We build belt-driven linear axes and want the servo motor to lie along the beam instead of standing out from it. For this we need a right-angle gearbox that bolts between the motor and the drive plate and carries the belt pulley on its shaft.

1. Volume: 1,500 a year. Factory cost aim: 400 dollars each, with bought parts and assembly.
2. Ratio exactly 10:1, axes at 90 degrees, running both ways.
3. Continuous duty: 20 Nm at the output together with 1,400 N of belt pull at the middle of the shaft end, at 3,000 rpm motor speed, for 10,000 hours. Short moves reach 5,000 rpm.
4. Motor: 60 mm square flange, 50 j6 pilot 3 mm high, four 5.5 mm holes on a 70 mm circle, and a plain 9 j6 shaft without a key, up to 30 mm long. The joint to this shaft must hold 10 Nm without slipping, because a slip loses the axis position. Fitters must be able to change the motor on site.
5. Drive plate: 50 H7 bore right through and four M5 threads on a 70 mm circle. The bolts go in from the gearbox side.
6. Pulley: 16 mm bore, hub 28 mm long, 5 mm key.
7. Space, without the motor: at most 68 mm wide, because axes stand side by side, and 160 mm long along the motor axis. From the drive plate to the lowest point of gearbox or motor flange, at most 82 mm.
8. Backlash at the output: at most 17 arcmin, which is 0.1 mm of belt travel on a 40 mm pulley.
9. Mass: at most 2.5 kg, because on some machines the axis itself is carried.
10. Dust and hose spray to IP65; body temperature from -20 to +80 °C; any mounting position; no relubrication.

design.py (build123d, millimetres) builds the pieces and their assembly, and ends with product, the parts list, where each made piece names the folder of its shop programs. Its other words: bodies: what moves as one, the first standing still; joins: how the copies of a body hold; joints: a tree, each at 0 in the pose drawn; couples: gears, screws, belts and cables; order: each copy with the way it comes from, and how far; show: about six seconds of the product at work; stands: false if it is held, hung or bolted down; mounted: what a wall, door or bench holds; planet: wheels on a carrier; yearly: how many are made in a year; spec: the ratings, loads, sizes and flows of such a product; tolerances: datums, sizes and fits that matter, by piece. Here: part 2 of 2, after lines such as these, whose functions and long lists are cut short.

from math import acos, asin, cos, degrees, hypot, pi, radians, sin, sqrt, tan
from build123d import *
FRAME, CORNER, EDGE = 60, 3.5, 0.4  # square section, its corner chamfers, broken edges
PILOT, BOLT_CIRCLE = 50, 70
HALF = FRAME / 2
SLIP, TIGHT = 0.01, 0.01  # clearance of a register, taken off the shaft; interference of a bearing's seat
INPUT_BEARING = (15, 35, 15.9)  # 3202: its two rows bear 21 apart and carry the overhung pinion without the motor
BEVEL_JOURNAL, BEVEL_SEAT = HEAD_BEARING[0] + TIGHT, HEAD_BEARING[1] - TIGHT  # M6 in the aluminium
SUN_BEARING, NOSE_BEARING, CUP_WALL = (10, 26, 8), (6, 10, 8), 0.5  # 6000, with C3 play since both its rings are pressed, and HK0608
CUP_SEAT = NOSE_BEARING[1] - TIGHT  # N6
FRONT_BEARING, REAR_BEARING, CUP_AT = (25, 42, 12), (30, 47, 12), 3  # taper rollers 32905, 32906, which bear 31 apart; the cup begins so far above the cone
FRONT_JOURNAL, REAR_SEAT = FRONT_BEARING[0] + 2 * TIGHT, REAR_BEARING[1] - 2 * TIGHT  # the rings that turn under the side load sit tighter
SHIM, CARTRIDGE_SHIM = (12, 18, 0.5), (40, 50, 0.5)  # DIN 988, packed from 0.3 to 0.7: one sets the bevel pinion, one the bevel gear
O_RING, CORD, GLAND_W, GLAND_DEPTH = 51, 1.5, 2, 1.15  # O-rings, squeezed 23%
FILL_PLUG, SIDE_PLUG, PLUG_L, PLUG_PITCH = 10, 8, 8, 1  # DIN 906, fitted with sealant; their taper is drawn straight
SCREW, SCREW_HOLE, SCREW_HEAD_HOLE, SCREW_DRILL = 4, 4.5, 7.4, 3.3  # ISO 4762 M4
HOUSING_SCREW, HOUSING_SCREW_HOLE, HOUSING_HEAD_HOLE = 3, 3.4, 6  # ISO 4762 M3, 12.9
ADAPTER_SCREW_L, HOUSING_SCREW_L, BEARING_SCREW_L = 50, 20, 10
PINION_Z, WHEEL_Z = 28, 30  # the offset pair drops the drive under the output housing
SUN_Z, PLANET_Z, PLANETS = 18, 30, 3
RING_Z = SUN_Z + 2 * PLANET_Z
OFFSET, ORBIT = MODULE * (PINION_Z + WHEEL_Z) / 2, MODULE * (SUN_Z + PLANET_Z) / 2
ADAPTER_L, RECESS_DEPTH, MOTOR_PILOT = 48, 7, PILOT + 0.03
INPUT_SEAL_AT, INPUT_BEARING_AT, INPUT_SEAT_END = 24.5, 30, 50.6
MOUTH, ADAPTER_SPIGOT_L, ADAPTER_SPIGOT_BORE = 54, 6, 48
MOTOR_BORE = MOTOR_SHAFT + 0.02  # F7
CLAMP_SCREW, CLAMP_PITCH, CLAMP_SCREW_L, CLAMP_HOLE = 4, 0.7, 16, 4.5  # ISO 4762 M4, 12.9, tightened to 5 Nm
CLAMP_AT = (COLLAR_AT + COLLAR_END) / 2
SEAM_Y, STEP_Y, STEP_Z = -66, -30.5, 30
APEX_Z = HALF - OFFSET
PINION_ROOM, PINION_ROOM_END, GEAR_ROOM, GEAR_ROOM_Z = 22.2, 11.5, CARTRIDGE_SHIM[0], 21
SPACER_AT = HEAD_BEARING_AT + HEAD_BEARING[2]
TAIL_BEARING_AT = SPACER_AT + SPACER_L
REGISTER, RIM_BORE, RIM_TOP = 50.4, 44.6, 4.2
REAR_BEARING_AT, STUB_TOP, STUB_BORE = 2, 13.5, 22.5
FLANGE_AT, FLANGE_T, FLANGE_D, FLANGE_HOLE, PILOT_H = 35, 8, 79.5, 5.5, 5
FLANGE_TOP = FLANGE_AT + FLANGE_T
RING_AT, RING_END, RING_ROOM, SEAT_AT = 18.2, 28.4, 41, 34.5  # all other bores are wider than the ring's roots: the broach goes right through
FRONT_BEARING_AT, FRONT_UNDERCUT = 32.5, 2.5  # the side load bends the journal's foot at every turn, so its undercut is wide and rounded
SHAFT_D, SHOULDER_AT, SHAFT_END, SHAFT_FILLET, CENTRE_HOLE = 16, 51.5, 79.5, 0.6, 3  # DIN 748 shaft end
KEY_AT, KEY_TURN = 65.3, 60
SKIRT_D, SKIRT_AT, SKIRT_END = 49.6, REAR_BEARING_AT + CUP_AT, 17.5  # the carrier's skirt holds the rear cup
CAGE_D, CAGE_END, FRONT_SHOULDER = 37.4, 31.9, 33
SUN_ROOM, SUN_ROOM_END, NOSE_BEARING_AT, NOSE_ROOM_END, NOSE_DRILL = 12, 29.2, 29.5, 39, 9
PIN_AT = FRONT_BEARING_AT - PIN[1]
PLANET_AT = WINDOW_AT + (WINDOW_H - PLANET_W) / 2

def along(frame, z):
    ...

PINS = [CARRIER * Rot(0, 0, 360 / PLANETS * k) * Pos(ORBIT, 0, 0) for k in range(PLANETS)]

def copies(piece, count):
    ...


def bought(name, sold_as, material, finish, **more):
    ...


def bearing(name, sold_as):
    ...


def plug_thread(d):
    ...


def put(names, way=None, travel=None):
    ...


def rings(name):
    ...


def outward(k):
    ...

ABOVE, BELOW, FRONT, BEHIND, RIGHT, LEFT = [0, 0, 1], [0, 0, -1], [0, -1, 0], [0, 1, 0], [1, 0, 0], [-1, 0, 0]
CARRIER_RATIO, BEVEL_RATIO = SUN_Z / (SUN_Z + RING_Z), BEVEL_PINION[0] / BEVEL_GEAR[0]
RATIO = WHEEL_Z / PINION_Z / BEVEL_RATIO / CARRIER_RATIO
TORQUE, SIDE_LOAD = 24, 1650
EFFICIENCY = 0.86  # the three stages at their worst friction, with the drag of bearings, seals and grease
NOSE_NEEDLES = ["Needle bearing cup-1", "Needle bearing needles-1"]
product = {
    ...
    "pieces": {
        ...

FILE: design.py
        **bearing("Rear bearing", "taper roller bearing 32906, 30 x 47 x 12, C 17 kN"),
        **bought("Shim", "shim ring 12 x 18 x 0.5, steel, DIN 988", "steel strip, cold rolled", "steel"),
        **bought("Cartridge shim", "shim ring 40 x 50 x 0.5, steel, DIN 988", "steel strip, cold rolled", "steel"),
        **bought("Clamp washer", "large washer ISO7093 M4, 12 x 1, 300 HV", "hardened steel", "zinc steel"),

        **bought("Input bore circlip", "bore circlip DIN 472 35 x 1.5, groove 37 x 1.6", "spring steel", "blackened spring steel", flexible=True),
        **bought("Pinion circlip", "shaft circlip DIN 471 15 x 1, groove 14.3 x 1.1", "spring steel", "blackened spring steel", flexible=True),
        **bought("Wheel circlip", "shaft circlip DIN 471 8 x 0.8, groove 7.6 x 0.9", "spring steel", "blackened spring steel", flexible=True),
        **bought("Sun snap ring", "shaft circlip DIN 471 10 x 1, groove 9.6 x 1.1", "spring steel", "blackened spring steel", flexible=True),
        **bought("Wheel key", "parallel key DIN6885 A 2 x 2 x 8, steel C45", "steel C45", "bright steel"),
        **bought("Output key", "parallel key DIN6885 A 5 x 5 x 25, steel C45", "steel C45", "bright steel"),
        **bought("Input seal", "rotary shaft seal 20 x 30 x 5, type AS, FKM", "rubber FKM", "black rubber", grams=4.5),
        **bought("Output seal", "rotary shaft seal 22 x 32 x 5, type BS, steel case, FKM", "rubber FKM", "steel", grams=6),
        **{f"{name} O-ring": {"bought": f"ORING {O_RING}x{CORD}", "material": "rubber FKM"} for name in ("Adapter", "Housing")},
        **bought("Motor seal", "foam ring 38 x 49 x 6, closed-cell silicone, self-adhesive on one side", "silicone rubber foam", "black rubber", grams=1.5),
        "Adapter screw, thread lock": {"bought": f"ISO4762 M{SCREW}x{ADAPTER_SCREW_L}", "finish": "blackened steel"},
        "Housing screw, thread lock": {"bought": f"ISO4762 M{HOUSING_SCREW}x{HOUSING_SCREW_L}", "finish": "blackened steel"},
        "Bearing screw, thread lock": {"bought": f"ISO4762 M{SCREW}x{BEARING_SCREW_L}", "finish": "blackened steel"},
        "Clamp screw, thread lock": {"bought": f"ISO4762 M{CLAMP_SCREW}x{CLAMP_SCREW_L}", "finish": "blackened steel"},
        **bought("Fill plug", "taper screw plug DIN906 M10x1, brass, hexagon socket 5", "brass C360", "brass", threads=plug_thread(FILL_PLUG)),
        **bought("Side plug", "taper screw plug DIN906 M8x1, steel, hexagon socket 4", "mild steel S235", "zinc steel", threads=plug_thread(SIDE_PLUG)),
    },
    # Each of the three gear rooms is packed a third full of synthetic NLGI 1 gear grease, for life and for any pose; it is left out
    "bodies": {  # balls, rollers and thrust washers turn at speeds of their own
        "case": ["Angle housing-1"],
        "input": ["Input pinion-1", "Clamp screw, thread lock-1", "Input bearing inner ring-1", "Pinion circlip-1"],
        "bevel": ["Bevel shaft-1", "Shim-1", "Offset wheel-1", "Wheel key-1", "Wheel circlip-1", "Head bearing inner ring-1", "Tail bearing inner ring-1"],
        "sun": ["Sun shaft-1", "Sun bearing inner ring-1", "Sun snap ring-1"],
        "carrier": ["Output shaft-1", "Output key-1", "Front bearing inner ring-1", "Rear bearing outer ring-1", *copies("Planet pin", PLANETS),
                    *copies("Thrust washer", 2 * PLANETS), *NOSE_NEEDLES],
        **{f"planet {k}": [f"Planet-{k}", f"Planet needles-{k}"] for k in range(1, PLANETS + 1)},
    },
    "joins": [
        ["Input bearing inner ring-1", "Input pinion-1", "press"],
        *[[part, "Bevel shaft-1", "press"] for part in ["Head bearing inner ring-1", "Tail bearing inner ring-1", "Wheel key-1", "Offset wheel-1"]],
        *[[part, "Angle housing-1", "press"] for part in ["Head bearing outer ring-1", "Tail bearing outer ring-1"]],
        ["Sun bearing inner ring-1", "Sun shaft-1", "press"],
        ["Sun bearing outer ring-1", "Bearing cartridge-1", "press"],
        *[[part, "Output shaft-1", "press"] for part in ["Front bearing inner ring-1", "Rear bearing outer ring-1", "Output key-1", "Needle bearing cup-1", *copies("Planet pin", PLANETS)]],
        ["Input seal-1", "Motor adapter-1", "press"],
        ["Output seal-1", "Front retainer-1", "press"],
        ["Motor seal-1", "Motor adapter-1", "glue"],  # its own adhesive
        ["Front retainer-1", "Output housing-1", "glue"],  # anaerobic thread lock seals the thread and keeps the preload
    ],
    "joints": [
        {"name": "input", "type": "hinge", "on": "case", "moves": "input", "at": [0, SEAM_Y, HALF], "axis": BEHIND},
        {"name": "bevel", "type": "hinge", "on": "case", "moves": "bevel", "at": [0, -SPACER_AT, APEX_Z], "axis": BEHIND},
        {"name": "sun", "type": "hinge", "on": "case", "moves": "sun", "at": [0, 0, STEP_Z], "axis": ABOVE},
        {"name": "output", "type": "hinge", "on": "case", "moves": "carrier", "at": [0, 0, STEP_Z + FRONT_BEARING_AT], "axis": ABOVE},
        *[{"name": f"planet {k + 1}", "type": "hinge", "on": "carrier", "moves": f"planet {k + 1}", "at": list(along(place, PLANET_AT).position), "axis": ABOVE} for k, place in enumerate(PINS)],
    ],
    "couples": [
        {"follows": "bevel", "drive": "input", "ratio": -PINION_Z / WHEEL_Z, "between": ["Offset wheel-1", "Input pinion-1"]},
        {"follows": "sun", "drive": "bevel", "ratio": BEVEL_RATIO, "between": ["Sun shaft-1", "Bevel shaft-1"]},
        {"follows": "output", "drive": "sun", "ratio": CARRIER_RATIO, "between": ["Planet-1", "Sun shaft-1"], "planet": True},
        *[{"follows": f"planet {k}", "drive": "output", "ratio": -RING_Z / PLANET_Z, "between": [f"Planet-{k}", "Output housing-1"], "planet": True} for k in range(1, PLANETS + 1)],
    ],

    "order": [
        put("Angle housing-1"),
        {"group": "bevel shaft", "steps": [  # the shim is chosen by gauging the pinion's cone distance
            put("Bevel shaft-1"), put("Shim-1", FRONT, 50), put(rings("Head bearing"), FRONT, 50), put("Spacer ring-1", FRONT, 40), put(rings("Tail bearing"), FRONT, 40),
            put("Wheel key-1", ABOVE, 5), put("Offset wheel-1", FRONT, 15), put("Wheel circlip-1", FRONT, 10)]},
        put("@bevel shaft", FRONT, 60), put(copies("Clamp washer", 2), FRONT, 20), put(copies("Bearing screw, thread lock", 2), FRONT, 30),
        {"group": "sun shaft", "steps": [
            put("Bearing cartridge-1"), put(rings("Sun bearing"), BELOW, 15), put("Sun shaft-1", BELOW, 45), put("Sun snap ring-1", ABOVE, 35), put("Rear bearing inner ring-1", ABOVE, 40)]},
        put("Cartridge shim-1", ABOVE, 35), put("@sun shaft", ABOVE, 45), put("Housing O-ring-1", ABOVE, 45),  # the cartridge lifts out to change the shim and to see the contact
        *[{"group": f"planet {k}", "steps": [put(f"Planet-{k}"), put(f"Planet needles-{k}", ABOVE, 12)]} for k in range(1, PLANETS + 1)],  # loaded in grease, round a dummy pin
        {"group": "carrier", "steps": [
            put("Output shaft-1"), put(NOSE_NEEDLES, BELOW, 35),
            *[put(part, outward(k), 25) for k in range(PLANETS) for part in (f"Thrust washer-{2 * k + 1}", f"@planet {k + 1}", f"Thrust washer-{2 * k + 2}")],
            put(copies("Planet pin", PLANETS), BELOW, 30), put("Rear bearing outer ring-1", BELOW, 12)]},
        {"group": "retainer", "steps": [put("Front retainer-1"), put("Output seal-1", ABOVE, 10)]},
        {"group": "output", "steps": [put("Output housing-1"), put("@carrier", BELOW, 85), put(rings("Front bearing"), ABOVE, 50)]},
        put("@output", ABOVE, 42), put(copies("Housing screw, thread lock", 4), BELOW, 40),
        put("@retainer", ABOVE, 42), put("Output key-1", outward(0), 8),  # the seal goes on over a sleeve; the retainer is screwed down to a light preload, told by the shaft's drag
        {"group": "clamp", "steps": [put("Input pinion-1"), put("Clamp screw, thread lock-1", LEFT, 22)]},
        {"group": "input", "steps": [
            put("Motor adapter-1"), put("Input seal-1", BEHIND, 32), put(rings("Input bearing"), BEHIND, 26),
            put("Input bore circlip-1", BEHIND, 15), put("@clamp", FRONT, 70), put("Pinion circlip-1", BEHIND, 25), put("Adapter O-ring-1", BEHIND, 20)]},
        put("@input", FRONT, 25), put(copies("Adapter screw, thread lock", 4), FRONT, 60), put("Motor seal-1", FRONT, 12),
        put("Fill plug-1", ABOVE, 12), put(copies("Side plug", 2), RIGHT, 12),
    ],
    "show": [{"move": {"input": 3600}, "seconds": 6, "steady": True}],
    "stands": False,
    "mounted": ["Output housing-1"],
    "tolerances": {
        "Angle housing": {"general": "ISO 2768-fH", "datums": [[HALF - 1.5, SEAM_Y, HALF], [MOUTH / 2, SEAM_Y + 3, HALF]],
                          "features": [{"at": [MOUTH / 2, SEAM_Y + 3, HALF], "size": "H6"},
                                       {"at": [BEVEL_SEAT / 2, -TAIL_BEARING_AT - 5, APEX_Z], "size": "JS6", "position": 0.02},
                                       {"at": [GEAR_ROOM / 2, 0, STEP_Z - 1.5], "size": "H6", "position": 0.04}]},
        "Motor adapter": {"general": "ISO 2768-mK", "datums": [[HALF - 1.5, 0, ADAPTER_L], [(MOUTH - SLIP) / 2, 0, ADAPTER_L + 1]],
                          "features": [{"at": [(MOUTH - SLIP) / 2, 0, ADAPTER_L + 1], "size": [-0.02, SLIP]},
                                       {"at": [INPUT_BEARING[1] / 2, 0, INPUT_BEARING_AT + 8], "size": "JS6", "position": 0.02},
                                       {"at": [MOTOR_PILOT / 2, 0, RECESS_DEPTH / 2], "size": [-0.005, 0.02], "position": 0.04}]},
        "Output housing": {"general": "ISO 2768-fH", "datums": [[HALF - 1.5, 0, 0], [REGISTER / 2, 0, RIM_TOP]],
                           "features": [{"at": [REGISTER / 2, 0, RIM_TOP], "size": "H5"},
                                        {"at": [FRONT_BEARING[1] / 2, 0, SEAT_AT + 4], "size": "H5", "position": 0.01},
                                        {"at": [PILOT / 2, 0, FLANGE_TOP + PILOT_H / 2], "size": "h7", "position": 0.03}]},
        "Bearing cartridge": {"general": "ISO 2768-fH", "datums": [[RIM_BORE / 2, 0, CARTRIDGE_SHIM[2]], [(REGISTER - SLIP) / 2, 0, REAR_BEARING_AT]],
                              "features": [{"at": [(REGISTER - SLIP) / 2, 0, REAR_BEARING_AT], "size": "js6"},
                                           {"at": [(REAR_BEARING[0] - SLIP) / 2, 0, STUB_TOP / 2], "size": "js6", "position": 0.01},
                                           {"at": [(SUN_BEARING[1] - TIGHT) / 2, 0, SUN_BEARING[2] / 2], "size": "JS6", "position": 0.02}]},
        "Output shaft": {"general": "ISO 2768-fH", "datums": [[-FRONT_SHOULDER / 2 + 1, 0, FRONT_BEARING_AT], [FRONT_JOURNAL / 2, 0, FRONT_BEARING_AT + 6]],
                         "features": [{"at": [-SHAFT_D / 2, 0, KEY_AT], "size": "js6", "position": 0.02, "ra": 0.8},
                                      {"at": [REAR_SEAT / 2, 0, SKIRT_AT + 4], "size": "JS6", "position": 0.02},
                                      {"at": [CUP_SEAT / 2, 0, NOSE_BEARING_AT + 4], "size": [-0.006, 0.003]},
                                      *[{"at": [place.position.X, place.position.Y, PIN_AT + 1.5], "size": "H6", "position": 0.02} for place in PolarLocations(ORBIT, PLANETS).locations]]},
        "Input pinion": {"general": "ISO 2768-mK", "features": [{"at": [0, MOTOR_BORE / 2, CLAMP_AT], "size": [-0.007, 0.008]}]},
    },
    "spec": {
        "size": [FRAME, ADAPTER_L - SEAM_Y + HALF, STEP_Z + SHAFT_END], "grams": 2200, "ip": 65, "rpm": 6000, "celsius": [-25, 90],
        "mates": [["Output housing-1", f"PCD {BOLT_CIRCLE}"], ["Motor adapter-1", f"PCD {BOLT_CIRCLE}"]],
        # The motor is the user's; "rated" is the torque that it must give
        "work": [{"drive": "input", "by": "motor", "out": "output", "travel": 360 / RATIO, "newtons": 1000 * TORQUE, "rated": 1000 * TORQUE / RATIO / EFFICIENCY}],
        "loads": [{"joint": "output", "newton_metres": TORQUE}, {"on": "Output shaft-1", "newtons": SIDE_LOAD, "way": RIGHT, "at": [0, 0, STEP_Z + KEY_AT]}],
    },
}
